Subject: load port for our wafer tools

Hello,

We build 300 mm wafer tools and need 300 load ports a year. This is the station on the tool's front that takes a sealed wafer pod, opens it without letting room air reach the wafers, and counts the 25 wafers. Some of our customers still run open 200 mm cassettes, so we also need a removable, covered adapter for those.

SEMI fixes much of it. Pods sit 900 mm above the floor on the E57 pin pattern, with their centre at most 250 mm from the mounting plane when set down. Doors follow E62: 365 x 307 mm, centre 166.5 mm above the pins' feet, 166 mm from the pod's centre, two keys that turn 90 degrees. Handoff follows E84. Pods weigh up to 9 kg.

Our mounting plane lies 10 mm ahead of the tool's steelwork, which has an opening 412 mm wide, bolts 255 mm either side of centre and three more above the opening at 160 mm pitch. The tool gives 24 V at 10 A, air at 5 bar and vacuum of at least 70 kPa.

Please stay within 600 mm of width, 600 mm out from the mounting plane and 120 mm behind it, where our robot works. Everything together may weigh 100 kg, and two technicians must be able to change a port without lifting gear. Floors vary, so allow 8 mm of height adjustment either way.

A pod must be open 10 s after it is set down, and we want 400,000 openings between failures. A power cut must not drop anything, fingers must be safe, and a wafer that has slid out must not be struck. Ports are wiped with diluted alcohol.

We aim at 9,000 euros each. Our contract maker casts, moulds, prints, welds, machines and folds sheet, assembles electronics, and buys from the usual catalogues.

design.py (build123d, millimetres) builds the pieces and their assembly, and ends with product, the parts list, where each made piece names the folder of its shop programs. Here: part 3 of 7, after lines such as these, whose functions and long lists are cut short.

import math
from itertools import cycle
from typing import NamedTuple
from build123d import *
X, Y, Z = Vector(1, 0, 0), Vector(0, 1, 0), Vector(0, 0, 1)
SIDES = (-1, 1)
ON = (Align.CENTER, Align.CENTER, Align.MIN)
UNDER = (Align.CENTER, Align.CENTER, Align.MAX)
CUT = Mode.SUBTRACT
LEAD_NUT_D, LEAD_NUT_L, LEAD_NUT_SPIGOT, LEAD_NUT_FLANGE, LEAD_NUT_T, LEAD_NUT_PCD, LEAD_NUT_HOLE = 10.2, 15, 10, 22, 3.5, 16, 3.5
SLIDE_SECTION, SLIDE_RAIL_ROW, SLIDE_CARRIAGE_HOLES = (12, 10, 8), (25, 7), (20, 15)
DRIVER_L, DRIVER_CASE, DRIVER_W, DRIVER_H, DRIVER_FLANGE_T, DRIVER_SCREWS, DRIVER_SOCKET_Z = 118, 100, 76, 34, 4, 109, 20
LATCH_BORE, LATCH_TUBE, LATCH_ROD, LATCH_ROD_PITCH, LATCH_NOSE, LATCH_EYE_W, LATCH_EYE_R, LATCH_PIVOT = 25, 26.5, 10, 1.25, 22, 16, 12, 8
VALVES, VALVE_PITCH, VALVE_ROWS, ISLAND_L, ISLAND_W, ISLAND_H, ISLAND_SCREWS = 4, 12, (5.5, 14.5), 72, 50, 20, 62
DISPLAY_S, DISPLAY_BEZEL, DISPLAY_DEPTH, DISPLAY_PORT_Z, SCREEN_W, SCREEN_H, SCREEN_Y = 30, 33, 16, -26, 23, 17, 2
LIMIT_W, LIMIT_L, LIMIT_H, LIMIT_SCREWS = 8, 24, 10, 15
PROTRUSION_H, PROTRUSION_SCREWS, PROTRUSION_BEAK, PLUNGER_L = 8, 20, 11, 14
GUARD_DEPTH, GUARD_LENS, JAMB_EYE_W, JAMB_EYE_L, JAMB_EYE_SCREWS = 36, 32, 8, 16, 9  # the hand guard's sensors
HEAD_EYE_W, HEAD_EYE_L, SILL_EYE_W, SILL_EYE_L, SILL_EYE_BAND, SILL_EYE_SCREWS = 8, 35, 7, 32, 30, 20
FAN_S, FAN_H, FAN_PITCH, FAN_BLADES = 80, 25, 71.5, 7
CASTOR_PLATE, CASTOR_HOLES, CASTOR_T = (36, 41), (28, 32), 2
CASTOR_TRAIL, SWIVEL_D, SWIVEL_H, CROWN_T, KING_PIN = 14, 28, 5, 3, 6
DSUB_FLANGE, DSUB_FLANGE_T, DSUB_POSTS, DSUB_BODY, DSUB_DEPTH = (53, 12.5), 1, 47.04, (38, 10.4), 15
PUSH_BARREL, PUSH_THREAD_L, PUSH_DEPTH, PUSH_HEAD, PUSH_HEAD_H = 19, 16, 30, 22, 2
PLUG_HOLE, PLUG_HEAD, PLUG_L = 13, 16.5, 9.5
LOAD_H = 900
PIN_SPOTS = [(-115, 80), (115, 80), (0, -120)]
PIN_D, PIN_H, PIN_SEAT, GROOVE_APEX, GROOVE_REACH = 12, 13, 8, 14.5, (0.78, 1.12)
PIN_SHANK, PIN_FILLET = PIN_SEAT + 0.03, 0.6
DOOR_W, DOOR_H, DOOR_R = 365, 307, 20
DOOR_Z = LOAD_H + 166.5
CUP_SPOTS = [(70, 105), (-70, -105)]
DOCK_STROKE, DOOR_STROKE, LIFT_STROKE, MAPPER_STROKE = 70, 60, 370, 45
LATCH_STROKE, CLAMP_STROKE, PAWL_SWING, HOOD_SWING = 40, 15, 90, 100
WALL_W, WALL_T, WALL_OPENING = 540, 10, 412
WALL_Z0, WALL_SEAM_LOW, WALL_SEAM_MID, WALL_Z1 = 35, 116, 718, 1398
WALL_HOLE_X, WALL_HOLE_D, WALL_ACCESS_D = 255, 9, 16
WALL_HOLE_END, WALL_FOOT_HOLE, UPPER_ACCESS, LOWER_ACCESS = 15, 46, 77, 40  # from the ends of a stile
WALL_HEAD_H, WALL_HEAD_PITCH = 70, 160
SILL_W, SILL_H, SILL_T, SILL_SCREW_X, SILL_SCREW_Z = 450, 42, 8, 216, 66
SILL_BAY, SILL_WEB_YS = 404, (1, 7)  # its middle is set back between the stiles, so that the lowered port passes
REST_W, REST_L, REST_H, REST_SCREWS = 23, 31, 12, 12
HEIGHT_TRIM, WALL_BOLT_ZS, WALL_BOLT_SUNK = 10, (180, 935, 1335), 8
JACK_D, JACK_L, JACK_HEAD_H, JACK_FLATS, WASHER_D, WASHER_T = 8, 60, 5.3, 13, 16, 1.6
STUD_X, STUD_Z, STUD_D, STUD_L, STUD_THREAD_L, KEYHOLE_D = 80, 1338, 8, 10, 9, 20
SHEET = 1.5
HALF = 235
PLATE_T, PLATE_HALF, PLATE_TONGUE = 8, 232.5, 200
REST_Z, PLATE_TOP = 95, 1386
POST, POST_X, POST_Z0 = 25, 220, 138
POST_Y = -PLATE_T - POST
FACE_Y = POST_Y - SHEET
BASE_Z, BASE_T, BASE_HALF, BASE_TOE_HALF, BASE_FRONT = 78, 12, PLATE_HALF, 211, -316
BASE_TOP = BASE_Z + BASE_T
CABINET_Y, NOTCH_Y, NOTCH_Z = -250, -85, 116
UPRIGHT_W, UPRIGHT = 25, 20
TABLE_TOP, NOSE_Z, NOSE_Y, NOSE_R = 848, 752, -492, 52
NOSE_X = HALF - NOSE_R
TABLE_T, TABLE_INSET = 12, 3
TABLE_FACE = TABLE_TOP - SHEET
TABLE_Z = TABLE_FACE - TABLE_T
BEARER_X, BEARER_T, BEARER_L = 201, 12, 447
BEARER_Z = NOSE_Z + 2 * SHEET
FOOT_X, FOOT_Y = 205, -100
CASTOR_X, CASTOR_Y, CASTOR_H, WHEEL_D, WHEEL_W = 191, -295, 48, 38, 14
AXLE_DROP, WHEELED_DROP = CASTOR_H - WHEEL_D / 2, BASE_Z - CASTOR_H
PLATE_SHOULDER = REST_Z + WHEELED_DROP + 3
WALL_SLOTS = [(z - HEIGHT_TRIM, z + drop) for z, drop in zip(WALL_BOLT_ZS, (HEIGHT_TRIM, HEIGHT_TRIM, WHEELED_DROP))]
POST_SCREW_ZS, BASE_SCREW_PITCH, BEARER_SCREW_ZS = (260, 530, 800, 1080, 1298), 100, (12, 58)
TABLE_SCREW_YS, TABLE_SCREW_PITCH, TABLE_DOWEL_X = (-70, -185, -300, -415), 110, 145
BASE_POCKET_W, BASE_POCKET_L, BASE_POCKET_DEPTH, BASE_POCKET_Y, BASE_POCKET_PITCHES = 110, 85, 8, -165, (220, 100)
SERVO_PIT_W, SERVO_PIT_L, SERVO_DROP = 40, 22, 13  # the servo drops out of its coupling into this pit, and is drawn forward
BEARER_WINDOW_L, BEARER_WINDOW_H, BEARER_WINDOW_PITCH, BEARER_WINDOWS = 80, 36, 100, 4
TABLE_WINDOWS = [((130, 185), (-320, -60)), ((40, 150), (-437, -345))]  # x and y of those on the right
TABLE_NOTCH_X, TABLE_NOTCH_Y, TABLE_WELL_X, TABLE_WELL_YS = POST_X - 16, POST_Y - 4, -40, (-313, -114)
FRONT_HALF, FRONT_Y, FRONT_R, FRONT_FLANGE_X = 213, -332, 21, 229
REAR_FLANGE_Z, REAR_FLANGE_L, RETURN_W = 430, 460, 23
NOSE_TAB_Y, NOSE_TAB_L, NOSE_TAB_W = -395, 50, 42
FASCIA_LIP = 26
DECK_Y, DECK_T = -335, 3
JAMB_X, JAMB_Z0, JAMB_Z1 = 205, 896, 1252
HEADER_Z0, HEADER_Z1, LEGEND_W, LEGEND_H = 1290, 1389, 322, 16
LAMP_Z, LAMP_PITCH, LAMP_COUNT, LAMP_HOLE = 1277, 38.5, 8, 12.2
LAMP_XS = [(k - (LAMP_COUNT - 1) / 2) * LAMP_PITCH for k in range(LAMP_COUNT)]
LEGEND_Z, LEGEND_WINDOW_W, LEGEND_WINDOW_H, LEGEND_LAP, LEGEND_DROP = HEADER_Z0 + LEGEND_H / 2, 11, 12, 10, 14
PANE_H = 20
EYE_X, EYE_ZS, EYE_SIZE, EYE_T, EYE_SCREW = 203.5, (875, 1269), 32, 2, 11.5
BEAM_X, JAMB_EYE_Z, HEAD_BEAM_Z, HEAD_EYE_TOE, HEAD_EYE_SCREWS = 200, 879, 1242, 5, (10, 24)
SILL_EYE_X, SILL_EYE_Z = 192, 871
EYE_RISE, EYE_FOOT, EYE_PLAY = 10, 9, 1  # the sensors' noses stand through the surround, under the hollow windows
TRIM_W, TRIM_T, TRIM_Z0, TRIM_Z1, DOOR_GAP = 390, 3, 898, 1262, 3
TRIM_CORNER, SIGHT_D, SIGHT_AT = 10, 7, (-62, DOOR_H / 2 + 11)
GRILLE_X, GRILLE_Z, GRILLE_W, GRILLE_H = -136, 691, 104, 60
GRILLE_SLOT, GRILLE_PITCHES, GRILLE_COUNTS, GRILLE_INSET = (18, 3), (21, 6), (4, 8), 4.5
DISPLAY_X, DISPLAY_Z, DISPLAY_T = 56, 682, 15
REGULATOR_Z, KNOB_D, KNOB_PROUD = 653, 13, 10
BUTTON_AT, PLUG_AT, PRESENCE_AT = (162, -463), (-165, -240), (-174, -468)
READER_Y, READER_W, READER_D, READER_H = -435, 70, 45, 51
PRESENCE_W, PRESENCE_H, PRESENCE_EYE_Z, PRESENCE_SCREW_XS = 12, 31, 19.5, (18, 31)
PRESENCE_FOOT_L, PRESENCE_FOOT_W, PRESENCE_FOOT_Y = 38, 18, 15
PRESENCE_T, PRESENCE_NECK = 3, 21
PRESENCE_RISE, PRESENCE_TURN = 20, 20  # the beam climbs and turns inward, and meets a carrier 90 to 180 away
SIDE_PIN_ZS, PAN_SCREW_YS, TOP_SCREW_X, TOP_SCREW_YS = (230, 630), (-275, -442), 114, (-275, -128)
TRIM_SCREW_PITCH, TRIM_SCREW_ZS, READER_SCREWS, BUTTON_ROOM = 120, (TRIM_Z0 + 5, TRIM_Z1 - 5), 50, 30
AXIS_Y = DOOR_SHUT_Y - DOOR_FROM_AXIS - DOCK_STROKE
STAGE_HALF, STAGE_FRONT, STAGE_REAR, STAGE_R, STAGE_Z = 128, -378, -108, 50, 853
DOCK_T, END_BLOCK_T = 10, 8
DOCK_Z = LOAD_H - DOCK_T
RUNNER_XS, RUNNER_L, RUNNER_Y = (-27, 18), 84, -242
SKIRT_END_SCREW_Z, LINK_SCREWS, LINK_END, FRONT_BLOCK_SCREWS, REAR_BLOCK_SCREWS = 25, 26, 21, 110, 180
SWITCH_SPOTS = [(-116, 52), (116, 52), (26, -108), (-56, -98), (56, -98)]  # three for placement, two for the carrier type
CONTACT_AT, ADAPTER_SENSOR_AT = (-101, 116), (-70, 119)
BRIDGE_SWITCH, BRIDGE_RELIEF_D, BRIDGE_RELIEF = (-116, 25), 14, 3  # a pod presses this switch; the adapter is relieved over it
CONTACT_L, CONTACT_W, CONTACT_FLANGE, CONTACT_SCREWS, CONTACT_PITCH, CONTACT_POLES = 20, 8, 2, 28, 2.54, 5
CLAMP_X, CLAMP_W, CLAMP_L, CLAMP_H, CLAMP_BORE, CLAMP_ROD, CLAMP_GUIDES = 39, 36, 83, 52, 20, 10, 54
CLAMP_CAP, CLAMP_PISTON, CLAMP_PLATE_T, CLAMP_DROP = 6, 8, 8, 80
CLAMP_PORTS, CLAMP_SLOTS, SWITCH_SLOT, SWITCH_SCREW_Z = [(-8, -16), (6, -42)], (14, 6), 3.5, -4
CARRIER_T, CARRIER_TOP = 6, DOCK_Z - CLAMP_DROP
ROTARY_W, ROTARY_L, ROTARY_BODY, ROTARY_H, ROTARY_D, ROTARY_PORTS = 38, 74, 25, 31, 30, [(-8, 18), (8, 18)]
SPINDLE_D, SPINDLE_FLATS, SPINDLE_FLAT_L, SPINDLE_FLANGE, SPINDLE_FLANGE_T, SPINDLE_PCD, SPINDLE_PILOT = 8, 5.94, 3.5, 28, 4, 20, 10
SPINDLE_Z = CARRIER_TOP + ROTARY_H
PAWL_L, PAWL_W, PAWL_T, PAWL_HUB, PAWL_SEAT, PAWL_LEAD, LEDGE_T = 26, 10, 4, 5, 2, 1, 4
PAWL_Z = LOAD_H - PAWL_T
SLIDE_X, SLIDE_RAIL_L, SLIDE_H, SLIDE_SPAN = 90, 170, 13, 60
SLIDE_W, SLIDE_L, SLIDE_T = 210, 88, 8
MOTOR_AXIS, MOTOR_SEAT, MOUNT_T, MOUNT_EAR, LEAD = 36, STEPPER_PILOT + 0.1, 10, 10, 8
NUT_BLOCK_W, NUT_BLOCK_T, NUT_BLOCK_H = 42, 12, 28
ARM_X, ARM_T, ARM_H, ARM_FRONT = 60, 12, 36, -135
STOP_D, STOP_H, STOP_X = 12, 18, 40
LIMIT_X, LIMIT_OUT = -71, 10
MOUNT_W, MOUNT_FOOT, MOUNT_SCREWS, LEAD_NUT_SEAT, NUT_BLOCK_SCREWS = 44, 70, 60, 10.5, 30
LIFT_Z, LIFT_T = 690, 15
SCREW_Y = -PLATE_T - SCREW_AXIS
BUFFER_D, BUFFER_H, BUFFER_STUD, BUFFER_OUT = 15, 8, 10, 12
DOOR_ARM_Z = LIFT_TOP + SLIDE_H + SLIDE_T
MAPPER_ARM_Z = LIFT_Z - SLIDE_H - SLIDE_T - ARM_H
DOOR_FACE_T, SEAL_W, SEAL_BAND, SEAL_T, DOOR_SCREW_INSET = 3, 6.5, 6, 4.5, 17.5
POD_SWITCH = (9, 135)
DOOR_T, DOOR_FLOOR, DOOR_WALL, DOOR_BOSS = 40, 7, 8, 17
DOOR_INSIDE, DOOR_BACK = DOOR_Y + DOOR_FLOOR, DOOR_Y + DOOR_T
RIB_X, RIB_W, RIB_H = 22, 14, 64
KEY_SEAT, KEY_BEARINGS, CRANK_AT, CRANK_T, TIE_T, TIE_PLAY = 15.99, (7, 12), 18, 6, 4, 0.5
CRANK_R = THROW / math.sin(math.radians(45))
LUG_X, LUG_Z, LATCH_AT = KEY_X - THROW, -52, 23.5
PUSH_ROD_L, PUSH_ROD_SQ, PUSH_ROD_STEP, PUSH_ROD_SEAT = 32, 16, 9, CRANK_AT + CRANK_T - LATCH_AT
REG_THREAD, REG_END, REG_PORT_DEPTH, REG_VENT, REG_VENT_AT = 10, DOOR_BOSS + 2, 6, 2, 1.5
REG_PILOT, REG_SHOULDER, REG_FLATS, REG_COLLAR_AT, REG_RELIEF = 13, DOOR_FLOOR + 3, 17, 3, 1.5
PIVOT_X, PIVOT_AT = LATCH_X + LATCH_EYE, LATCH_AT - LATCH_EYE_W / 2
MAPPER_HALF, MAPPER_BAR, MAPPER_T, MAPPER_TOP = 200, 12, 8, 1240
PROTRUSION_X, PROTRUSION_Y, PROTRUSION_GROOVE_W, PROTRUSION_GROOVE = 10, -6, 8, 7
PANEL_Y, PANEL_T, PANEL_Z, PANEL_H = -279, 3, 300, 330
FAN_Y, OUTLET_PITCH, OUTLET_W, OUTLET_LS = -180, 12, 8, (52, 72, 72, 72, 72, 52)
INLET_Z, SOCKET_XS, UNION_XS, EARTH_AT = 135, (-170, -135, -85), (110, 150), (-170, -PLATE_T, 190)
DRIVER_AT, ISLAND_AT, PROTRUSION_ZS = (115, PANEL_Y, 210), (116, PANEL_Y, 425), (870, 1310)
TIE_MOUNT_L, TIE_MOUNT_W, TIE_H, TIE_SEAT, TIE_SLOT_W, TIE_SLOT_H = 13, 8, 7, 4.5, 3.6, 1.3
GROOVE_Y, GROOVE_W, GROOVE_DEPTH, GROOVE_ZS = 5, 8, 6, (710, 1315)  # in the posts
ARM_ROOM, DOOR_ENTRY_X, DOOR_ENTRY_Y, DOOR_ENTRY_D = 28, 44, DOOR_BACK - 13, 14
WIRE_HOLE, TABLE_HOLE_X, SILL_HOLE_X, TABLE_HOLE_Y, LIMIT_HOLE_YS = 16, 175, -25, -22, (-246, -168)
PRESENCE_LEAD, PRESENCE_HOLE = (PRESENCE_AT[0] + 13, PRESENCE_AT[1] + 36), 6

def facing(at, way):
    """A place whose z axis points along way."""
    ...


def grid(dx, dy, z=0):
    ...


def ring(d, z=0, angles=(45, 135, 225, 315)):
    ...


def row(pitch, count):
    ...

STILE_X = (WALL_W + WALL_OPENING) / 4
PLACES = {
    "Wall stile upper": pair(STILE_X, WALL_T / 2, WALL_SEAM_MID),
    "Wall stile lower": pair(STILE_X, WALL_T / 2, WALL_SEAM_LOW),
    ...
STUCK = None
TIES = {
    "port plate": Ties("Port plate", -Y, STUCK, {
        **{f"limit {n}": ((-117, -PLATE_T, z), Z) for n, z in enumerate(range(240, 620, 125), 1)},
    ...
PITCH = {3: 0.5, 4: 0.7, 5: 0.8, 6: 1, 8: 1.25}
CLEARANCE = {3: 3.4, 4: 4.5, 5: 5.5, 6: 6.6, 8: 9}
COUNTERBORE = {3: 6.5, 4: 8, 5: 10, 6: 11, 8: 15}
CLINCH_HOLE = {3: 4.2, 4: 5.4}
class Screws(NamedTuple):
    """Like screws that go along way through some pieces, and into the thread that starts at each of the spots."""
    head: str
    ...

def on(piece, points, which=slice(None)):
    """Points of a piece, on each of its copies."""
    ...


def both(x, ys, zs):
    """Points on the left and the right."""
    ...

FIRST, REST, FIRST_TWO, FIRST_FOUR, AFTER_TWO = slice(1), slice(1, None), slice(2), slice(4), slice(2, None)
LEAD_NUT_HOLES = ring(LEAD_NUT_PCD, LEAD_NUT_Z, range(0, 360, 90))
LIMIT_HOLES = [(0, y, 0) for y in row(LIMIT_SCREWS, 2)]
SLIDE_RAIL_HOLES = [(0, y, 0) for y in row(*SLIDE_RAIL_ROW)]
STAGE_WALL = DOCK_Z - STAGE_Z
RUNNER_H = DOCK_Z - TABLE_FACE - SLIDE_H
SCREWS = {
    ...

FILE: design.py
    "servo driver": Screws("Cap", 3, 8, Y, on("Servo driver", [(x, 0, 0) for x in row(DRIVER_SCREWS, 2)]),
                           ["Servo driver"], "Electrics plate", DRIVER_FLANGE_T, wall=PANEL_T),
    "valve island": Screws("Cap", 3, 25, Y, on("Valve island", [(x, 0, 0) for x in row(ISLAND_SCREWS, 2)]),
                           ["Valve island"], "Electrics plate", ISLAND_H, wall=PANEL_T),
    "fan": Screws("Cap", 4, 35, -Z, on("Fan frame", grid(FAN_PITCH, FAN_PITCH)), ["Fan frame"], "Base plate", FAN_H, wall=BASE_T),
}
SCREWS |= {f"{key} ties": Screws("Countersunk", 3, 8, -t.out, [seat for seat, _ in t.mounts.values()], ["Tie mount"],
                                 t.piece, TIE_SEAT, TIE_H - TIE_SEAT, t.wall) for key, t in TIES.items() if t.wall is not STUCK}
# The door's slide lies on the lift base, and the mapper's hangs under it
for k, axis, way in ((1, "door", -Z), (2, "mapper", Z)):
    one, two, four = slice(k - 1, k), slice(2 * k, 2 * k + 2), slice(4 * k, 4 * k + 4)
    SCREWS |= {
        f"{axis} rails": Screws("Cap", 3, 10, way, on("Slide rail", SLIDE_RAIL_HOLES, two), [], "Lift base", 3.5, wall=LIFT_T),
        f"{axis} slide": Screws("Cap", 3, 8, way, on("Slide carriage", grid(*SLIDE_CARRIAGE_HOLES, SLIDE_H), four),
                                ["Slide plate"], "Slide carriage", 5, 3, 3.5),
        f"{axis} block": Screws("Cap", 4, 35, way, on("Nut block", [(x, NUT_BLOCK_T / 2, 0) for x in row(NUT_BLOCK_SCREWS, 2)], one),
                                ["Nut block"], "Slide plate", NUT_BLOCK_H, wall=SLIDE_T),
        f"{axis} nut": Screws("Cap", 3, 10, Y, on("Lead nut", LEAD_NUT_HOLES, slice(k, k + 1)), ["Lead nut"],
                              "Nut block", LEAD_NUT_T, wall=NUT_BLOCK_T),
        f"{axis} mount": Screws("Cap", 4, 16, way, on("Motor mount", [(x, MOUNT_T / 2, 0) for x in row(MOUNT_SCREWS, 2)], slice(k, k + 1)),
                                ["Motor mount"], "Lift base", MOUNT_EAR, wall=LIFT_T),
        f"{axis} arms": Screws("Cap", 5, 45, way, on("Slide arm", [(0, y, 0) for y in row(SLIDE_SPAN, 2)], slice(2 * k - 2, 2 * k)),
                               ["Slide arm"], "Slide plate", ARM_H, wall=SLIDE_T),
        f"{axis} stops": Screws("Cap", 4, 25, way, on("End stop", [(0, 0, 0)], two), ["End stop"], "Lift base", STOP_H, wall=LIFT_T),
        f"{axis} limits": Screws("Countersunk", 3, 16, way, on("Limit sensor", LIMIT_HOLES, two),
                                 ["Limit sensor"], "Lift base", LIMIT_H, wall=LIFT_T),
    }


class Tapped(NamedTuple):
    """Like tapped holes for fittings, studs and switches, in the piece's own frame."""
    d: int
    pitch: float
    depth: float
    way: Vector
    spots: list
    beyond: float = 0  # how much deeper a blind hole is drilled


def seats(piece, *fittings, which=slice(None)):
    """Where the copies of some fittings stand on a piece."""
    return [(PLACES[piece][0].inverse() * place).position for fitting in fittings for place in PLACES[fitting][which]]


TAPPED = {
    "Port plate": [Tapped(16, 1.5, PLATE_T, -Y, seats("Port plate", "Power socket", "Signal socket")),
                   Tapped(14, 1, PLATE_T, -Y, seats("Port plate", "Bulkhead union")),
                   Tapped(4, PITCH[4], PLATE_T, Y, seats("Port plate", "Header standoff")),
                   Tapped(3, PITCH[3], PLATE_T, Y, seats("Port plate", "Lamp standoff")),
                   Tapped(3, PITCH[3], PLATE_T, -Y, [seat - Y * DSUB_FLANGE_T for seat in seats("Port plate", "Jack post")])],
    "Lift stop": [Tapped(4, PITCH[4], BUFFER_STUD + 1, -Z, [(0, 0, 0)], 3)],
    "Wall head": [Tapped(6, PITCH[6], WALL_T, Y, seats("Wall head", "Wall stud"))],
    "Post": [Tapped(JACK_D, PITCH[JACK_D], WALL_SLOTS[0][0] - POST_Z0, Z, [(0, 0, 0)])],  # wound in, the jack's tip stands in the bolt's slot
    "Base plate": [Tapped(12, 1.75, BASE_T, Z, both(FOOT_X, [FOOT_Y], [0]))],
    "Electrics plate": [Tapped(3, PITCH[3], PANEL_T, Y, seats("Electrics plate", "Board standoff"))],
    "Table plate": [Tapped(3, PITCH[3], TABLE_T, Z, seats("Table plate", "Junction standoff", which=FIRST_TWO))],
    "Dock plate": [Tapped(8, 1, DOCK_T, Z, [(x, y, 0) for x, y in (*SWITCH_SPOTS, BRIDGE_SWITCH)]),
                   Tapped(12, 1, DOCK_T, Z, [(*ADAPTER_SENSOR_AT, 0)]),
                   Tapped(3, PITCH[3], DOCK_T, Z, seats("Dock plate", "Junction standoff", which=slice(2, 4)))],
    "Lift base": [Tapped(3, PITCH[3], 8, X, seats("Lift base", "Junction standoff", which=slice(4, 6)), 2)],
    "Door body": [Tapped(REG_THREAD, 1, DOOR_BOSS - REG_SHOULDER, Y, [(x, REG_SHOULDER, z) for x, z in CUP_SPOTS]),
                  Tapped(8, 1, DOOR_FLOOR - DOOR_FACE_T, Y, [(POD_SWITCH[0], DOOR_FACE_T, POD_SWITCH[1])]),
                  Tapped(6, PITCH[6], PIVOT_AT - DOOR_FACE_T, Y, [(PIVOT_X, DOOR_FACE_T, LUG_Z)])],
    "Key crank": [Tapped(5, PITCH[5], CRANK_T, Z, [(CRANK_R, 0, 0)])],
    "Push rod": [Tapped(LATCH_ROD, LATCH_ROD_PITCH, 17, X, [(-PUSH_ROD_L, 0, 0)], 3),
                 Tapped(5, PITCH[5], PUSH_ROD_SQ / 2 + PUSH_ROD_SEAT, Z, [(0, 0, -PUSH_ROD_SQ / 2)])],
}


class Dowels(NamedTuple):
    """Pins that are pressed into one piece and locate another. The spots lie in the joint's face; way points toward the located piece."""
    tight: str
    located: str
    way: Vector
    spots: list


DOWEL_D, DOWEL_L, DOWEL_PROUD, DOWEL_TIGHT, DOWEL_SLIP = 5, 16, 6, 4.98, 5.03
DOWELS = {
    "bearers": Dowels("Bearer", "Port plate", Y, on("Bearer", [(0, 0, sum(BEARER_SCREW_ZS) / 2)])),
    "table": Dowels("Table plate", "Port plate", Y, both(TABLE_DOWEL_X, [-PLATE_T], [TABLE_Z + TABLE_T / 2])),
    "door": Dowels("Door body", "Door extension", Y, both(RIB_X, [DOOR_BACK], [DOOR_Z + (RIB_H - DOOR_H) / 2])),
    "side covers": Dowels("Post", "Side cover right", -Y, [(s * POST_X, POST_Y, z) for z in SIDE_PIN_ZS for s in SIDES]),
}


def enter(piece, places):
    """Adds copies of a piece, and gives their names."""
    first = len(PLACES.setdefault(piece, [])) + 1
    PLACES[piece] += places
    return [f"{piece}-{first + k}" for k in range(len(places))]


TIE_COPIES = {key: enter("Tie base" if t.wall is STUCK else "Tie mount",
                         [Location(Plane(seat, way.cross(t.out), t.out)) for seat, way in t.mounts.values()]) for key, t in TIES.items()}
NUTS = ("Nut M3", "Nut M4", "Clinch nut M3", "Clinch nut M4")
SCREW_COPIES = {key: enter(s.piece, [facing(Vector(spot) - s.way * s.grip, -s.way) for spot in s.spots]) for key, s in SCREWS.items()}
NUT_COPIES = {key: enter(s.into, [facing(spot, s.way) for spot in s.spots]) for key, s in SCREWS.items() if s.into in NUTS}
DOWEL_COPIES = {key: enter("Dowel", [facing(Vector(spot) + d.way * DOWEL_PROUD, -d.way) for spot in d.spots]) for key, d in DOWELS.items()}


def holes_of(piece):
    """Each set of screws that meets a piece, with the places where its threads start, in the piece's own frame; z runs toward the tips."""
    seen = set()
    for s in SCREWS.values():
        if piece == s.into or piece in s.through:
            places = []
            for spot in map(Vector, s.spots):
                if piece.endswith((" left", " right")) and spot.X * PLACES[piece][0].position.X < 0:
                    continue
                place = min(PLACES[piece], key=lambda copy: (copy.position - spot).length).inverse() * facing(spot, s.way)
                middle = (place * Pos(0, 0, s.tap_depth / 2 if piece == s.into else -s.grip / 2)).position
                if (key := tuple(round(v, 2) for v in middle)) not in seen:
                    seen.add(key)
                    places.append(place)
            if places:
                yield s, places


def screw_holes(piece):
    """Cuts the piece's tapped holes, clearance holes, counterbores and countersinks."""
    for s, places in holes_of(piece):
        r, core, clear = s.d / 2, (s.d - PITCH[s.d]) / 2, CLEARANCE[s.d] / 2
        if piece == s.into:
            steps = [(r, 0), (r, s.tap_depth)] + ([] if s.wall else [(core, s.tap_depth), (core, s.drill_depth)])
        elif s.into.startswith("Clinch") and piece == s.through[-1]:
            steps = [(CLINCH_HOLE[s.d] / 2, -SHEET), (CLINCH_HOLE[s.d] / 2, 0)]
        elif s.head == "Countersunk":
            steps = [(1.12 * s.d, -s.grip), (clear, 1.12 * s.d - clear - s.grip), (clear, 0)]
        elif s.sunk:
            steps = [(COUNTERBORE[s.d] / 2, -s.grip - s.sunk), (COUNTERBORE[s.d] / 2, -s.grip), (clear, -s.grip), (clear, 0)]
        else:
            steps = [(clear, -s.grip), (clear, 0)]
        hole = Solid.revolve(Plane.XZ * outline((0, steps[0][1]), *steps, (0, steps[-1][1])), 360, Axis.Z)
        add([place * hole for place in places], mode=CUT)
    for t in TAPPED.get(piece, []):
        bore(t.d, t.depth, t.way, *t.spots)
        if t.beyond:
            bore(t.d - t.pitch, t.depth + t.beyond, t.way, *t.spots)


def dowel_holes(piece, wall=0, slip=DOWEL_SLIP):
    """Pierces a located piece's wall; the others are reamed blind, with the drill a little deeper."""
    for d in DOWELS.values():
        spots = [Vector(spot) - PLACES[piece][0].position for spot in d.spots]
        if piece == d.tight:
            bore(DOWEL_TIGHT, DOWEL_L - DOWEL_PROUD + 1, -d.way, *spots)
            bore(DOWEL_D - 0.2, DOWEL_L - DOWEL_PROUD + 3, -d.way, *spots)
        elif piece == d.located:
            bore(slip, wall, d.way, *spots)


# ---------------------------------------------------------------- Features

def outline(*corners):
    """A face through corners (u, v) or (u, v, radius)."""
    with BuildSketch() as sketch:
        Polygon(*[corner[:2] for corner in corners], align=None)
        for u, v, *radius in corners:
            if radius:
                fillet(sketch.vertices().sort_by_distance((u, v, 0))[0], radius[0])
    return sketch.face()


def symmetric(*half):
    """A face from the corners of its right half."""
    return outline(*half, *[(-u, *rest) for u, *rest in reversed(half)])


def folded(t, *path):
    """The section of a sheet that lies to the left of a path of (u, v) and (u, v, inside radius), with square bends."""
    points = [Vector(*p[:2]) for p in path]
    ways = [(b - a).normalized() for a, b in zip(points, points[1:])]
    near, far = [], []
    for k, point in enumerate(points):
        legs = ways[max(k - 1, 0):k + 1]
        back = point + sum((Z.cross(way) for way in legs), Vector()) * t
        radii = [[], []] if len(legs) == 1 else [[path[k][2] + t], [path[k][2]]][::1 if legs[0].cross(legs[1]).Z > 0 else -1]
        near.append((point.X, point.Y, *radii[0]))
        far.append((back.X, back.Y, *radii[1]))
    return outline(*near, *reversed(far))


def flange(middle, inward, up, length, height, t=SHEET):
    """Folds a flange of inside radius t, with a relief at each end. middle lies on the outside corner line; inward points into the flat."""
    plane = Plane(Vector(middle), inward, inward.cross(up))
    extrude(plane * outline((-t, 0), (2.5 * t, 0), (2.5 * t, t), (-t, t)), amount=length / 2 + t, both=True, mode=CUT)
    extrude(plane * folded(t, (0, height), (0, 0, t), (2.5 * t, 0)), amount=length / 2, both=True)


def turned(*profile, mode=Mode.ADD):
    """Revolves corners (r, z) about the z axis."""
    revolve(Plane.XZ * outline(*profile), Axis.Z, mode=mode)


def block(xs, ys, zs, mode=Mode.ADD):
    with Locations((min(xs), min(ys), min(zs))):
        Box(*[abs(b - a) for a, b in (xs, ys, zs)], align=Align.MIN, mode=mode)


def boss(d, length, way, *spots, mode=Mode.ADD):
    with Locations(*[facing(spot, way) for spot in spots]):
        Cylinder(d / 2, length, align=ON, mode=mode)


def bore(d, depth, way, *spots):
    boss(d, depth, way, *spots, mode=CUT)


def hexagon(across_flats, z0, z1, mode=Mode.ADD):
    extrude(Pos(0, 0, z0) * outline(*[p[:2] for p in ring(across_flats / math.cos(math.pi / 6), 0, range(0, 360, 60))]), amount=z1 - z0, mode=mode)


def window(us, vs, radius):
    """Takes a rounded rectangle out of a sketch."""
    with Locations((sum(us) / 2, sum(vs) / 2)):
        RectangleRounded(abs(us[1] - us[0]), abs(vs[1] - vs[0]), radius, mode=CUT)


def holes(d, *spots):
    """Takes round holes out of a sketch."""
    with Locations(*spots):
        Circle(d / 2, mode=CUT)


def slots(width, *spots):
    """Upright slots, each (u, v of its lower centre, v of its upper centre)."""
    with BuildSketch() as sketch:
        for u, low, high in spots:
            with Locations((u, (low + high) / 2)):
                SlotCenterToCenter(high - low, width, rotation=90)
    return sketch.sketch


def span(size, middle=0):
    return middle - size / 2, middle + size / 2


# ---------------------------------------------------------------- Wall frame

def wall_stile(piece, z0, z1, bolt_zs, access_zs=()):
    with BuildPart() as stile:
        with BuildSketch(Plane.XZ):
            Rectangle((WALL_W - WALL_OPENING) / 2, z1 - z0, align=(Align.CENTER, Align.MIN))
            for d, zs in ((WALL_HOLE_D, bolt_zs), (WALL_ACCESS_D, access_zs)):
                for z in zs:
                    holes(d, (WALL_HOLE_X - STILE_X, z - z0))
        extrude(amount=WALL_T / 2, both=True)
        screw_holes(piece)
    return stile.part


def make_wall_stile_upper():
    z0, z1 = WALL_SEAM_MID, WALL_Z1
    return wall_stile("Wall stile upper", z0, z1, (z0 + WALL_HOLE_END, (z0 + z1) / 2, z1 - WALL_HOLE_END), (z0 + UPPER_ACCESS, z1 - UPPER_ACCESS))


def make_wall_stile_lower():
    z0, z1 = WALL_SEAM_LOW, WALL_SEAM_MID
    return wall_stile("Wall stile lower", z0, z1, (z0 + WALL_HOLE_END, (z0 + z1) / 2, z1 - WALL_HOLE_END), (z0 + LOWER_ACCESS, z1 - LOWER_ACCESS))


def make_wall_stile_foot():
    return wall_stile("Wall stile foot", WALL_Z0, WALL_SEAM_LOW, (WALL_SEAM_LOW - WALL_HOLE_END, WALL_SEAM_LOW - WALL_FOOT_HOLE))


def make_wall_head():
    with BuildPart() as head:
        Box(WALL_OPENING, WALL_T, WALL_HEAD_H, align=UNDER)
        with Locations(*[facing((x, -WALL_T / 2, -WALL_HEAD_H / 2), -Y) for x in row(WALL_HEAD_PITCH, 3)]):
            CounterSinkHole(WALL_HOLE_D / 2, WALL_HOLE_D, counter_sink_angle=90)  # for the tool's bolts
        screw_holes("Wall head")
    return head.part


def make_wall_sill():
    with BuildPart() as sill:
        block(span(SILL_W), (-SILL_T, 0), (0, SILL_H))
        block(span(WALL_OPENING - 0.4), (0, SILL_WEB_YS[1]), (0, SILL_H))
        block(span(SILL_BAY), (-SILL_T, SILL_WEB_YS[0]), (0, SILL_H), CUT)
        screw_holes("Wall sill")
    return sill.part


def make_rest_block():
    """Carries the head of a jack screw; the chamfer leads it up."""
    with BuildPart() as rest:
        block(span(REST_W), (-REST_L, 0), (-REST_H, 0))
        chamfer(rest.edges().filter_by(Axis.X).group_by(Axis.Y)[0].sort_by(Axis.Z)[-1], 2)
        screw_holes("Rest block")
    return rest.part

# ---------------------------------------------------------------- Frame

def make_port_plate():
    with BuildPart() as plate:
        with BuildSketch(Plane.XZ):
            with Locations((0, -BASE_Z)):
                add(symmetric((PLATE_TONGUE, BASE_Z), (PLATE_TONGUE, PLATE_SHOULDER, 6), (PLATE_HALF, PLATE_SHOULDER), (PLATE_HALF, PLATE_TOP)))
                window(span(DOOR_W + 2 * DOOR_GAP + 2), (DOOR_Z - DOOR_H / 2 - DOOR_GAP - 1, MAPPER_TOP - 4), DOOR_R)
                for s in SIDES:  # slots for the door's and the mapper's arms
                    window(span(ARM_T + 4, s * ARM_X), (MAPPER_ARM_Z - LIFT_STROKE - ARM_ROOM, DOOR_ARM_Z + ARM_H + ARM_ROOM), 6)
                holes(10, *[(PROTRUSION_X, z) for z in PROTRUSION_ZS])  # for the sensors' leads
                window(span(DSUB_BODY[0] + 2, SOCKET_XS[2]), span(DSUB_BODY[1] + 1, INLET_Z), 4.5)  # for the handoff socket
                add(slots(CLEARANCE[8], *[(s * POST_X, *zs) for s in SIDES for zs in WALL_SLOTS]), mode=CUT)
                add(slots(CLEARANCE[STUD_D], *both(STUD_X, [STUD_Z - HEIGHT_TRIM], [STUD_Z + WHEELED_DROP])), mode=CUT)  # keyholes
                holes(KEYHOLE_D, *[(s * STUD_X, STUD_Z + WHEELED_DROP) for s in SIDES])
        extrude(amount=PLATE_T)
        with BuildSketch(Plane.XZ):  # the protrusion beam runs in this groove
            with Locations((PROTRUSION_X, sum(PROTRUSION_ZS) / 2 - BASE_Z)):
                SlotCenterToCenter(PROTRUSION_ZS[1] - PROTRUSION_ZS[0] - 2 * PROTRUSION_BEAK, PROTRUSION_GROOVE_W, rotation=90)
        extrude(amount=PROTRUSION_GROOVE, mode=CUT)
        screw_holes("Port plate")
        dowel_holes("Port plate", PLATE_T)
    return plate.part


def make_post():
    """Serves on either side; a groove leads the header's wires up behind the jamb."""
    with BuildPart() as post:
        with BuildSketch():
            RectangleRounded(POST, POST, 1)
        extrude(amount=PLATE_TOP - POST_Z0)
        with BuildSketch(*[Plane.YZ.offset(s * POST / 2) for s in SIDES]):
            with Locations((GROOVE_Y, sum(GROOVE_ZS) / 2 - POST_Z0)):
                SlotOverall(GROOVE_ZS[1] - GROOVE_ZS[0], GROOVE_W, rotation=90)
        extrude(amount=GROOVE_DEPTH, both=True, mode=CUT)
        for width, depth in ((CLEARANCE[8], POST), (WASHER_D + 1, WALL_BOLT_SUNK + WASHER_T)):
            with BuildSketch(Plane.XZ.offset(POST / 2)):
                with Locations((0, -POST_Z0)):
                    add(slots(width, *[(0, *zs) for zs in WALL_SLOTS]))
            extrude(amount=-depth, mode=CUT)
        screw_holes("Post")
        dowel_holes("Post")
    return post.part


def make_window_trim():
    """The rim that faces a docked pod's flange; clean air sweeps the gap between them."""
    with BuildPart() as trim:
        with BuildSketch(Plane.XZ):
            add(symmetric((TRIM_W / 2, TRIM_Z0 - DOOR_Z), (TRIM_W / 2, JAMB_Z1 - DOOR_Z), (TRIM_W / 2 - TRIM_CORNER, TRIM_Z1 - DOOR_Z)))
            window(span(DOOR_W + 2 * DOOR_GAP), span(DOOR_H + 2 * DOOR_GAP), DOOR_R + DOOR_GAP)
            holes(SIGHT_D, SIGHT_AT)  # sight hole for setting the door's height
        extrude(amount=TRIM_T)
        screw_holes("Window trim")
    return trim.part


def make_base_plate():
    with BuildPart() as base:
        with BuildSketch():
            add(symmetric((BASE_TOE_HALF, BASE_FRONT, 5), (BASE_TOE_HALF, CABINET_Y, 6), (BASE_HALF, CABINET_Y), (BASE_HALF, NOTCH_Y),
                          (PLATE_TONGUE, NOTCH_Y, 6), (PLATE_TONGUE, -PLATE_T)))
            for x, length in zip(row(OUTLET_PITCH, len(OUTLET_LS)), OUTLET_LS):  # the fan's outlet, too narrow for a finger
                with Locations((x, FAN_Y)):
                    SlotOverall(length, OUTLET_W, rotation=90, mode=CUT)
        extrude(amount=BASE_T)
        with BuildSketch(Plane.XY.offset(BASE_T)):  # lightening pockets, and the servo's pit
            with Locations((0, BASE_POCKET_Y)), GridLocations(*BASE_POCKET_PITCHES, 2, 2):
                RectangleRounded(BASE_POCKET_W, BASE_POCKET_L, 10)
            with Locations((0, SCREW_Y - SERVO_PIT_L / 2)):
                SlotCenterToCenter(SERVO_PIT_L, SERVO_PIT_W, rotation=90)
        extrude(amount=-BASE_POCKET_DEPTH, mode=CUT)
        screw_holes("Base plate")
    return base.part


def make_upright():
    """The lowest wall bolt, its washer and a long key pass straight through the slot"""
    with BuildPart() as upright:
        with BuildSketch():
            RectangleRounded(UPRIGHT_W, UPRIGHT, 1)
        extrude(amount=TABLE_Z - BASE_TOP)
        with BuildSketch(Plane.XZ):
            with Locations((0, -BASE_TOP)):
                add(slots(WASHER_D + 1, (0, *WALL_SLOTS[0])))
        extrude(amount=UPRIGHT / 2, both=True, mode=CUT)
        screw_holes("Upright")
    return upright.part


def make_bearer():
    height = TABLE_Z - BEARER_Z
    with BuildPart() as bearer:
        with BuildSketch(Plane.YZ):
            Rectangle(BEARER_L, height, align=(Align.MAX, Align.MIN))
            for y in row(BEARER_WINDOW_PITCH, BEARER_WINDOWS):
                window(span(BEARER_WINDOW_L, y - BEARER_L / 2), span(BEARER_WINDOW_H, height / 2), 10)
        extrude(amount=BEARER_T / 2, both=True)
        screw_holes("Bearer")
        dowel_holes("Bearer")
    return bearer.part


def nose(inset):
    """The table's front right corner."""
    return HALF - inset, NOSE_Y + inset, NOSE_R - inset


def make_table_plate():
    with BuildPart() as table:
        with BuildSketch():
            add(symmetric(nose(TABLE_INSET), (HALF - TABLE_INSET, TABLE_NOTCH_Y), (TABLE_NOTCH_X, TABLE_NOTCH_Y, 6), (TABLE_NOTCH_X, -PLATE_T)))
            window((TABLE_WELL_X, CLAMP_X + CLAMP_W / 2 + 3), TABLE_WELL_YS, 8)  # for the dock link and the hold-down
            for s in SIDES:
                for xs, ys in TABLE_WINDOWS:
                    window([s * x for x in xs], ys, 10)
            holes(BUTTON_ROOM, BUTTON_AT)
            holes(WIRE_HOLE, *[(x, TABLE_HOLE_Y) for x in (-TABLE_HOLE_X, SILL_HOLE_X, TABLE_HOLE_X)], (0, READER_Y + READER_D / 2), PRESENCE_LEAD)
            holes(WIRE_HOLE, *[(LIMIT_X, y) for y in LIMIT_HOLE_YS])
        extrude(amount=TABLE_T)
        block(span(2 * HALF), (NOSE_Y, NOSE_Y + FASCIA_LIP + 1), (TABLE_T - SHEET, TABLE_T), CUT)  # rebate for the fascia's lip
        screw_holes("Table plate")
        dowel_holes("Table plate")
    return table.part


def make_levelling_foot():
    with BuildPart() as foot:
        turned((0, 0), (24, 0), (24, 3), (25, 3), (25, 7), (11, 18), (6, 18), (6, 107), (5, 108), (0, 108))
        hexagon(17, 20, 28)
    return foot.part


def castor_legs(side, trail=0):
    """Two legs with the riveted axle between them."""
    for s in SIDES:
        extrude(Plane.YZ.offset(s * (WHEEL_W / 2 + 2)) * side, amount=CASTOR_T / 2, both=True)
        boss(8, 1.5, X * s, (s * (WHEEL_W / 2 + 3), -trail, -AXLE_DROP))
    boss(5, WHEEL_W + 6, X, (-WHEEL_W / 2 - 3, -trail, -AXLE_DROP))


def make_castor_plate():
    """With the swivel's upper race and its king pin."""
    with BuildPart() as plate:
        with BuildSketch():
            RectangleRounded(*CASTOR_PLATE, 3)
        extrude(amount=-CASTOR_T)
        Cylinder(SWIVEL_D / 2, SWIVEL_H, align=UNDER)
        Cylinder(KING_PIN / 2, SWIVEL_H + CROWN_T + 1, align=UNDER)
        boss(KING_PIN + 4, 1.2, -Z, (0, 0, -SWIVEL_H - CROWN_T - 0.1))
        screw_holes("Castor plate")
    return plate.part


def make_castor_fork():
    toe = -AXLE_DROP - 7
    with BuildPart() as fork:
        boss(SWIVEL_D, CROWN_T, -Z, (0, 0, -SWIVEL_H))
        bore(KING_PIN + 0.1, CROWN_T, -Z, (0, 0, -SWIVEL_H))
        castor_legs(outline((9, -SWIVEL_H - 2), (-9, -SWIVEL_H - 2), (-CASTOR_TRAIL - 9, toe, 5), (4 - CASTOR_TRAIL, toe, 5)), CASTOR_TRAIL)
    return fork.part


def make_rear_castor_fork():
    with BuildPart() as fork:
        with BuildSketch():
            RectangleRounded(*CASTOR_PLATE, 3)
        extrude(amount=-CASTOR_T)
        castor_legs(symmetric((11, -1), (6, -AXLE_DROP - 7, 5)))
        screw_holes("Rear castor fork")
    return fork.part


def make_castor_wheel():
    with BuildPart() as wheel:
        Cylinder(WHEEL_D / 2, WHEEL_W)
        fillet(wheel.edges().filter_by(GeomType.CIRCLE), 2)
        Cylinder(6, WHEEL_W + 1.6)
        Cylinder(2.6, 2 * WHEEL_W, mode=CUT)
    return wheel.part


# ---------------------------------------------------------------- Covers

def make_side_cover_right():
    """Its rear flange slides back over two pins in the post, so that all its screws are reached from outside."""
    roll_y, leg_y = NOSE_Y + NOSE_R, CABINET_Y + SHEET
    top, under, notch = TABLE_FACE - BASE_TOP, NOSE_Z - BASE_TOP, NOTCH_Z - BASE_TOP
    with BuildPart() as cover:
        with BuildSketch(Plane.YZ):
            add(outline((leg_y, 0), (NOTCH_Y, 0), (NOTCH_Y, notch), (POST_Y, notch), (POST_Y, top), (roll_y, top), (roll_y, under), (leg_y, under)))
        extrude(amount=-SHEET)
        with BuildSketch(Plane.XY.offset(under)):  # rolled round the table's corner
            with Locations((-NOSE_R, roll_y)):
                Circle(NOSE_R)
                Circle(NOSE_R - SHEET, mode=CUT)
                Rectangle(NOSE_R, NOSE_R, align=(Align.MIN, Align.MAX), mode=Mode.INTERSECT)
        extrude(amount=top - under)
        flange((0, leg_y, (under - SHEET) / 2), Y, -X, under - SHEET, RETURN_W)
        flange((0, POST_Y, REAR_FLANGE_Z - BASE_TOP), -Y, -X, REAR_FLANGE_L, RETURN_W)
        flange((0, NOSE_TAB_Y, under), Z, -X, NOSE_TAB_L, NOSE_TAB_W)
        with BuildSketch(Plane.XZ.offset(-leg_y)):  # leaves the upright's slot free, behind the front cover's flange
            with Locations((POST_X - HALF + (WASHER_D + 1) / 2, WALL_BOLT_ZS[0] - BASE_TOP)):
                RectangleRounded(RETURN_W, 2 * HEIGHT_TRIM + WASHER_D + 1, 5, align=(Align.MAX, Align.CENTER))
        extrude(amount=-SHEET, mode=CUT)
        screw_holes("Side cover right")
        dowel_holes("Side cover right", SHEET, CLEARANCE[DOWEL_D])
    return cover.part


def make_side_cover_left():
    right = make_side_cover_right()
    with BuildPart() as cover:
        mirror(right, about=Plane.YZ)
    return cover.part


def make_front_cover():
    depth = CABINET_Y - FRONT_Y
    half = [(FRONT_HALF, 0, FRONT_R - SHEET), (FRONT_HALF, depth, SHEET), (FRONT_FLANGE_X, depth)]
    with BuildPart() as cover:
        extrude(folded(SHEET, *[(-u, *rest) for u, *rest in reversed(half)], *half), amount=NOSE_Z + 1 - BASE_TOP)
        with BuildSketch(Plane.XZ):
            with Locations((GRILLE_X, GRILLE_Z - BASE_TOP)):
                RectangleRounded(GRILLE_W - 18, GRILLE_H - 14, 5)
            with Locations(*[(s * DISPLAY_X, DISPLAY_Z - BASE_TOP) for s in SIDES]):
                Rectangle(DISPLAY_BEZEL + 1, DISPLAY_BEZEL + 1)
            with Locations(*[(s * DISPLAY_X, REGULATOR_Z - BASE_TOP) for s in SIDES]):
                Circle(KNOB_D / 2 + 1)
        extrude(amount=-SHEET, mode=CUT)
        screw_holes("Front cover")
    return cover.part


def make_grille():
    with BuildPart() as grille:
        with BuildSketch():
            RectangleRounded(GRILLE_W, GRILLE_H, 2)
            with GridLocations(*GRILLE_PITCHES, *GRILLE_COUNTS):
                SlotOverall(*GRILLE_SLOT, mode=CUT)
        extrude(amount=SHEET)
        screw_holes("Grille")
    return grille.part


def make_table_pan():
    """Closes the table's overhang from below"""
    with BuildPart() as pan:
        extrude(symmetric(nose(TABLE_INSET), (HALF - TABLE_INSET, CABINET_Y), (BEARER_X - 8, CABINET_Y),
                          (BEARER_X - 8, FRONT_Y + 8, 10)), amount=SHEET)
        screw_holes("Table pan")
    return pan.part


def make_fascia():
    height = TABLE_FACE - NOSE_Z
    with BuildPart() as fascia:
        extrude(Plane.YZ * folded(SHEET, (FASCIA_LIP, height), (0, height, SHEET), (0, 0, SHEET), (FASCIA_LIP, 0)), amount=NOSE_X - 0.2, both=True)
        bore(BUTTON_ROOM, SHEET, -Z, (BUTTON_AT[0], BUTTON_AT[1] - NOSE_Y, height))
        screw_holes("Fascia")
    return fascia.part


def make_top_cover():
    with BuildPart() as cover:
        with BuildSketch():
            add(symmetric((HALF, DECK_Y), (HALF, POST_Y - 0.5)))
            window(span(2 * SLIDE_X + 18), (STAGE_FRONT + DOCK_STROKE + 2, STAGE_REAR - 6), 10)  # always under the stage
            holes(PLUG_HOLE, PLUG_AT)
        extrude(amount=SHEET)
        screw_holes("Top cover")
    return cover.part


def make_deck():
    with BuildPart() as deck:
        with BuildSketch():
            add(symmetric(nose(0), (HALF, DECK_Y - 0.3)))
            holes(PUSH_BARREL + 0.2, BUTTON_AT)
            holes(13, (0, READER_Y + READER_D / 2))  # for the reader's plug
            holes(PRESENCE_HOLE, PRESENCE_LEAD)  # for the sensor's lead
        extrude(amount=DECK_T)
        screw_holes("Deck")
    return deck.part


def make_surround():
    height, sill, lintel = HEADER_Z0 - TABLE_TOP, JAMB_Z0 - TABLE_TOP, JAMB_Z1 - TABLE_TOP
    jamb, head_x = lintel - SHEET - sill - POST, BEAM_X - HEAD_EYE_W / 2 - EYE_PLAY
    head_top = HEAD_BEAM_Z - HEAD_EYE_TOE + HEAD_EYE_L + EYE_PLAY - TABLE_TOP
    with BuildPart() as surround:
        with BuildSketch(Plane.XZ):
            Rectangle(2 * HALF, height, align=(Align.CENTER, Align.MIN))
            add(symmetric((JAMB_X, sill), (JAMB_X, head_top), (head_x, head_top), (head_x, lintel)), mode=CUT)
            holes(LAMP_HOLE, *[(x, LAMP_Z - TABLE_TOP) for x in LAMP_XS])
            for x, z, width, length in ((BEAM_X, JAMB_EYE_Z, JAMB_EYE_W, JAMB_EYE_L), (SILL_EYE_X, SILL_EYE_Z, SILL_EYE_W, SILL_EYE_L)):
                with Locations(*[(s * x, z - TABLE_TOP) for s in SIDES]):  # for the sensors' noses
                    Rectangle(width + 2 * EYE_PLAY, length + 2 * EYE_PLAY, mode=CUT)
        extrude(amount=-SHEET)
        for s in SIDES:
            flange((s * HALF, 0, height / 2), X * -s, Y, height, -FACE_Y - 0.5)
            flange((s * JAMB_X, 0, lintel - SHEET - jamb / 2), X * s, Y, jamb, POST)
        flange((0, 0, sill), -Z, Y, TRIM_W, POST)  # the jambs' beams pass its ends
        screw_holes("Surround")
    return surround.part


def make_header():
    height, depth, bend = HEADER_Z1 - HEADER_Z0, -FACE_Y - 0.5, 2.5 * SHEET
    with BuildPart() as header:
        with BuildSketch(Plane.XZ):
            add(symmetric((HALF, 0.3), (HALF, height - bend), (HALF - bend, height - bend), (HALF - bend, height)))
            window(span(LEGEND_W), span(2 * LEGEND_H), 5)
        extrude(amount=-SHEET)
        flange((0, 0, height), -Z, Y, 2 * (HALF - bend - SHEET), depth)
        block(span(2 * HALF), (bend, depth), (height - SHEET, height))  # the top laps over the sides
        for s in SIDES:
            flange((s * HALF, 0, (height - bend - SHEET + 0.3) / 2), X * -s, Y, height - bend - SHEET - 0.3, depth)
            block((s * HALF, s * (HALF - SHEET)), (bend, depth), (height / 2, height - SHEET - 0.5))
        screw_holes("Header")
    return header.part


def make_legend_strip():
    """Fills the header's notch, with a window for each lamp's legend."""
    with BuildPart() as strip:
        with BuildSketch():
            add(symmetric((LEGEND_W / 2 + LEGEND_LAP, -LEGEND_DROP), (LEGEND_W / 2 + LEGEND_LAP, HEADER_Z0 + LEGEND_H + LEGEND_LAP - LAMP_Z)))
            holes(LAMP_HOLE, *[(x, 0) for x in LAMP_XS])
            for x in LAMP_XS:
                window(span(LEGEND_WINDOW_W, x), span(LEGEND_WINDOW_H, LEGEND_Z - LAMP_Z), 1.5)
        extrude(amount=SHEET)
    return strip.part


def make_legend_pane():
    """Shuts the legend windows from behind."""
    with BuildPart() as pane:
        with BuildSketch():
            RectangleRounded(LAMP_COUNT * LAMP_PITCH, PANE_H, 2)
        extrude(amount=EYE_T)
    return pane.part


def make_sensor_window():
    """Shields the beam sensors' noses and shows their signal lights. It stands on its two outer edges; the beams leave under the inner ones."""
    edge, foot = EYE_SIZE / 2, EYE_SIZE / 2 - EYE_FOOT
    with BuildPart() as pane:
        with BuildSketch():
            RectangleRounded(EYE_SIZE, EYE_SIZE, 3)
        extrude(amount=EYE_RISE + EYE_T)
        with BuildSketch():
            add(outline((-edge, -edge), (edge, -edge), (edge, -foot), (foot, -foot), (foot, foot, 3.5), (-foot, foot), (-foot, edge), (-edge, edge)))
        extrude(amount=EYE_RISE, mode=CUT)
        screw_holes("Sensor window")
    return pane.part


def make_presence_bracket():
    """Its leg leans back and stands askew to the foot, and so aims the sensor into the carrier's space."""
    t, up, out = PRESENCE_T, Y.rotate(Axis.Z, PRESENCE_RISE), X.rotate(Axis.Z, PRESENCE_RISE)
    back, front, heel = up * PRESENCE_H, up * PRESENCE_H + out * t, t * math.tan(math.radians(45 - PRESENCE_RISE / 2))
    with BuildPart() as bracket:
        with BuildSketch(Plane.YZ):
            add(outline((PRESENCE_NECK, 0), (PRESENCE_NECK, t), (heel, t, t), (front.X, front.Y), (back.X, back.Y), (0, 0, 2 * t)))
        extrude(amount=PRESENCE_W / 2, both=True)
        with BuildSketch():
            with Locations(Rot(0, 0, PRESENCE_TURN) * Pos(0, PRESENCE_FOOT_Y)):
                RectangleRounded(PRESENCE_FOOT_L, PRESENCE_FOOT_W, 2, align=(Align.MIN, Align.CENTER))
        extrude(amount=t)
        screw_holes("Presence bracket")
    return bracket.part


# ---------------------------------------------------------------- Stage

def make_dock_plate():
    with BuildPart() as plate:
        with BuildSketch():
            add(symmetric((STAGE_HALF - SHEET - 0.2, STAGE_FRONT + SHEET + 0.2 - AXIS_Y, STAGE_R), (STAGE_HALF - SHEET - 0.2, STAGE_REAR - AXIS_Y)))
            holes(PAWL_W + 0.5, (0, 0))
            holes(PIN_SEAT, *PIN_SPOTS)  # reamed H7
            with Locations(CONTACT_AT):
                SlotOverall(CONTACT_L + 0.4, CONTACT_W + 0.4, mode=CUT)
        extrude(amount=DOCK_T)
        chamfer(plate.edges().group_by(Axis.Z)[-1].filter_by(GeomType.CIRCLE).group_by(SortBy.RADIUS)[0], PIN_FILLET)
        with BuildSketch(Plane.XY.offset(DOCK_T)):  # the pawl parks in here, flush with the top
            SlotOverall(PAWL_L + 2, PAWL_W + 2, rotation=90)
        extrude(amount=-PAWL_T - 0.5, mode=CUT)
        screw_holes("Dock plate")
    return plate.part


def make_stage_runner():
    with BuildPart() as runner:
        block(RUNNER_XS, span(RUNNER_L), (0, RUNNER_H))
        screw_holes("Stage runner")
    return runner.part


def make_stage_front_block():
    with BuildPart() as end:
        Box(2 * (STAGE_HALF - STAGE_R), END_BLOCK_T, STAGE_WALL, align=ON)
        screw_holes("Stage front block")
    return end.part


def make_stage_rear_block():
    with BuildPart() as end:
        Box(2 * (STAGE_HALF - SHEET), END_BLOCK_T, STAGE_WALL, align=ON)
        screw_holes("Stage rear block")
    return end.part


def make_stage_skirt():
    depth, r = STAGE_REAR - STAGE_FRONT, STAGE_R - SHEET
    with BuildPart() as skirt:
        extrude(folded(SHEET, (-STAGE_HALF, depth), (-STAGE_HALF, 0, r), (STAGE_HALF, 0, r), (STAGE_HALF, depth)), amount=LOAD_H - STAGE_Z)
        screw_holes("Stage skirt")
    return skirt.part


def make_dock_link():
    """Reaches down through the table to the dock screw's nut."""
    drop = DOCK_Z - TABLE_Z + MOTOR_AXIS
    with BuildPart() as link:
        with BuildSketch(Plane.XZ):
            add(symmetric((NUT_BLOCK_W / 2, 0), (NUT_BLOCK_W / 2, -drop - LINK_END, 8)))
            holes(LEAD_NUT_SEAT, (0, -drop))
        extrude(amount=-NUT_BLOCK_T)
        screw_holes("Dock link")
    return link.part


def make_kinematic_pin():
    """SEMI E57 pin: two arcs meet where a 90 degree groove bears. Its shank is pressed into the dock plate."""
    c = math.cos(math.radians(45))
    crown = (GROOVE_APEX - PIN_H) / (1 / c - 1)
    touch = (crown * c, GROOVE_APEX - crown * c)
    flank = (PIN_D / 2 - touch[0]) / (1 - c)
    waist = (PIN_D / 2, touch[1] - flank * c)
    with BuildPart() as pin:
        with BuildSketch(Plane.XZ) as section:
            with BuildLine():
                Polyline((0, PIN_H), (0, 1 - DOCK_T), (PIN_SHANK / 2 - 0.3, 1 - DOCK_T), (PIN_SHANK / 2, 2 - DOCK_T),
                         (PIN_SHANK / 2, 0), (PIN_D / 2, 0), waist)
                RadiusArc(waist, touch, -flank)
                RadiusArc(touch, (0, PIN_H), -crown)
            make_face()
            fillet(section.vertices().sort_by_distance((PIN_SHANK / 2, 0, 0))[0], PIN_FILLET)
        revolve(axis=Axis.Z)
    return pin.part


def make_clamp_pawl():
    """A slot in the hub keys it to the flats of the spindle."""
    with BuildPart() as pawl:
        with BuildSketch():
            SlotOverall(PAWL_L, PAWL_W)
        extrude(amount=PAWL_T)
        chamfer(pawl.edges().group_by(Axis.Z)[-1], PAWL_LEAD)
        Cylinder(PAWL_W / 2 - 0.2, PAWL_HUB, align=UNDER)
        block(span(6), span(PAWL_W), (-PAWL_HUB, -PAWL_SEAT), CUT)
        screw_holes("Clamp pawl")
    return pawl.part


def make_pawl_spindle():
    """Its pilot centres it on the rotary table."""
    top, pilot, r = PAWL_Z - PAWL_SEAT - SPINDLE_Z, SPINDLE_PILOT / 2 - 0.02, SPINDLE_D / 2
    with BuildPart() as spindle:
        turned((0, -2), (pilot, -2), (pilot, 0), (SPINDLE_FLANGE / 2, 0), (SPINDLE_FLANGE / 2, SPINDLE_FLANGE_T), (r + 2, SPINDLE_FLANGE_T, 1),
               (r + 2, 18), (r, 22), (r, top), (0, top))
        for s in SIDES:
            block((s * SPINDLE_FLATS / 2, s * r), span(SPINDLE_D), (top - SPINDLE_FLAT_L, top), CUT)
        screw_holes("Pawl spindle")
    return spindle.part


def make_clamp_carrier():
    """Hangs under the guided cylinder's plate, and carries the rotary actuator."""
    with BuildPart() as carrier:
        with BuildSketch():
            with Locations((-ROTARY_W / 2, 0)):
                RectangleRounded(CLAMP_X + (ROTARY_W + CLAMP_W) / 2, CLAMP_L, 3, align=(Align.MIN, Align.CENTER))
        extrude(amount=-CARRIER_T)
        screw_holes("Clamp carrier")
    return carrier.part


def make_clamp_cylinder():
    with BuildPart() as body:
        Box(CLAMP_W, CLAMP_L, CLAMP_H, align=UNDER)
        chamfer(body.edges().filter_by(Axis.Z), 1)
        bore(CLAMP_BORE, CLAMP_PISTON + CLAMP_STROKE, -Z, (0, 0, -CLAMP_CAP))
        bore(CLAMP_ROD + 0.04, CLAMP_H, -Z, (0, 0, -CLAMP_CAP), *[(0, y, 0) for y in row(CLAMP_GUIDES, 2)])
        bore(5, 5, -Y, *[(x, CLAMP_L / 2, z) for x, z in CLAMP_PORTS])
        for y in CLAMP_SLOTS:  # for the switches
            block((SWITCH_SLOT - CLAMP_W / 2, 1 - CLAMP_W / 2), span(4, -y), (-CLAMP_H, 0), CUT)
            block((1 - CLAMP_W / 2, -CLAMP_W), span(3.2, -y), (-CLAMP_H, 0), CUT)
        screw_holes("Clamp cylinder")
    return body.part


def make_clamp_switch():
    """Its set screw jacks it against the lips of the slot."""
    with BuildPart() as switch:
        block((0.2 - SWITCH_SLOT, -1), span(3.9), span(20))
        block((-1, 0), span(3.1), span(20))
        block((0, 4.5), span(3.1), (5, 10))  # the lead's outlet
        bore(2, SWITCH_SLOT, -X, (0, 0, SWITCH_SCREW_Z))
    return switch.part
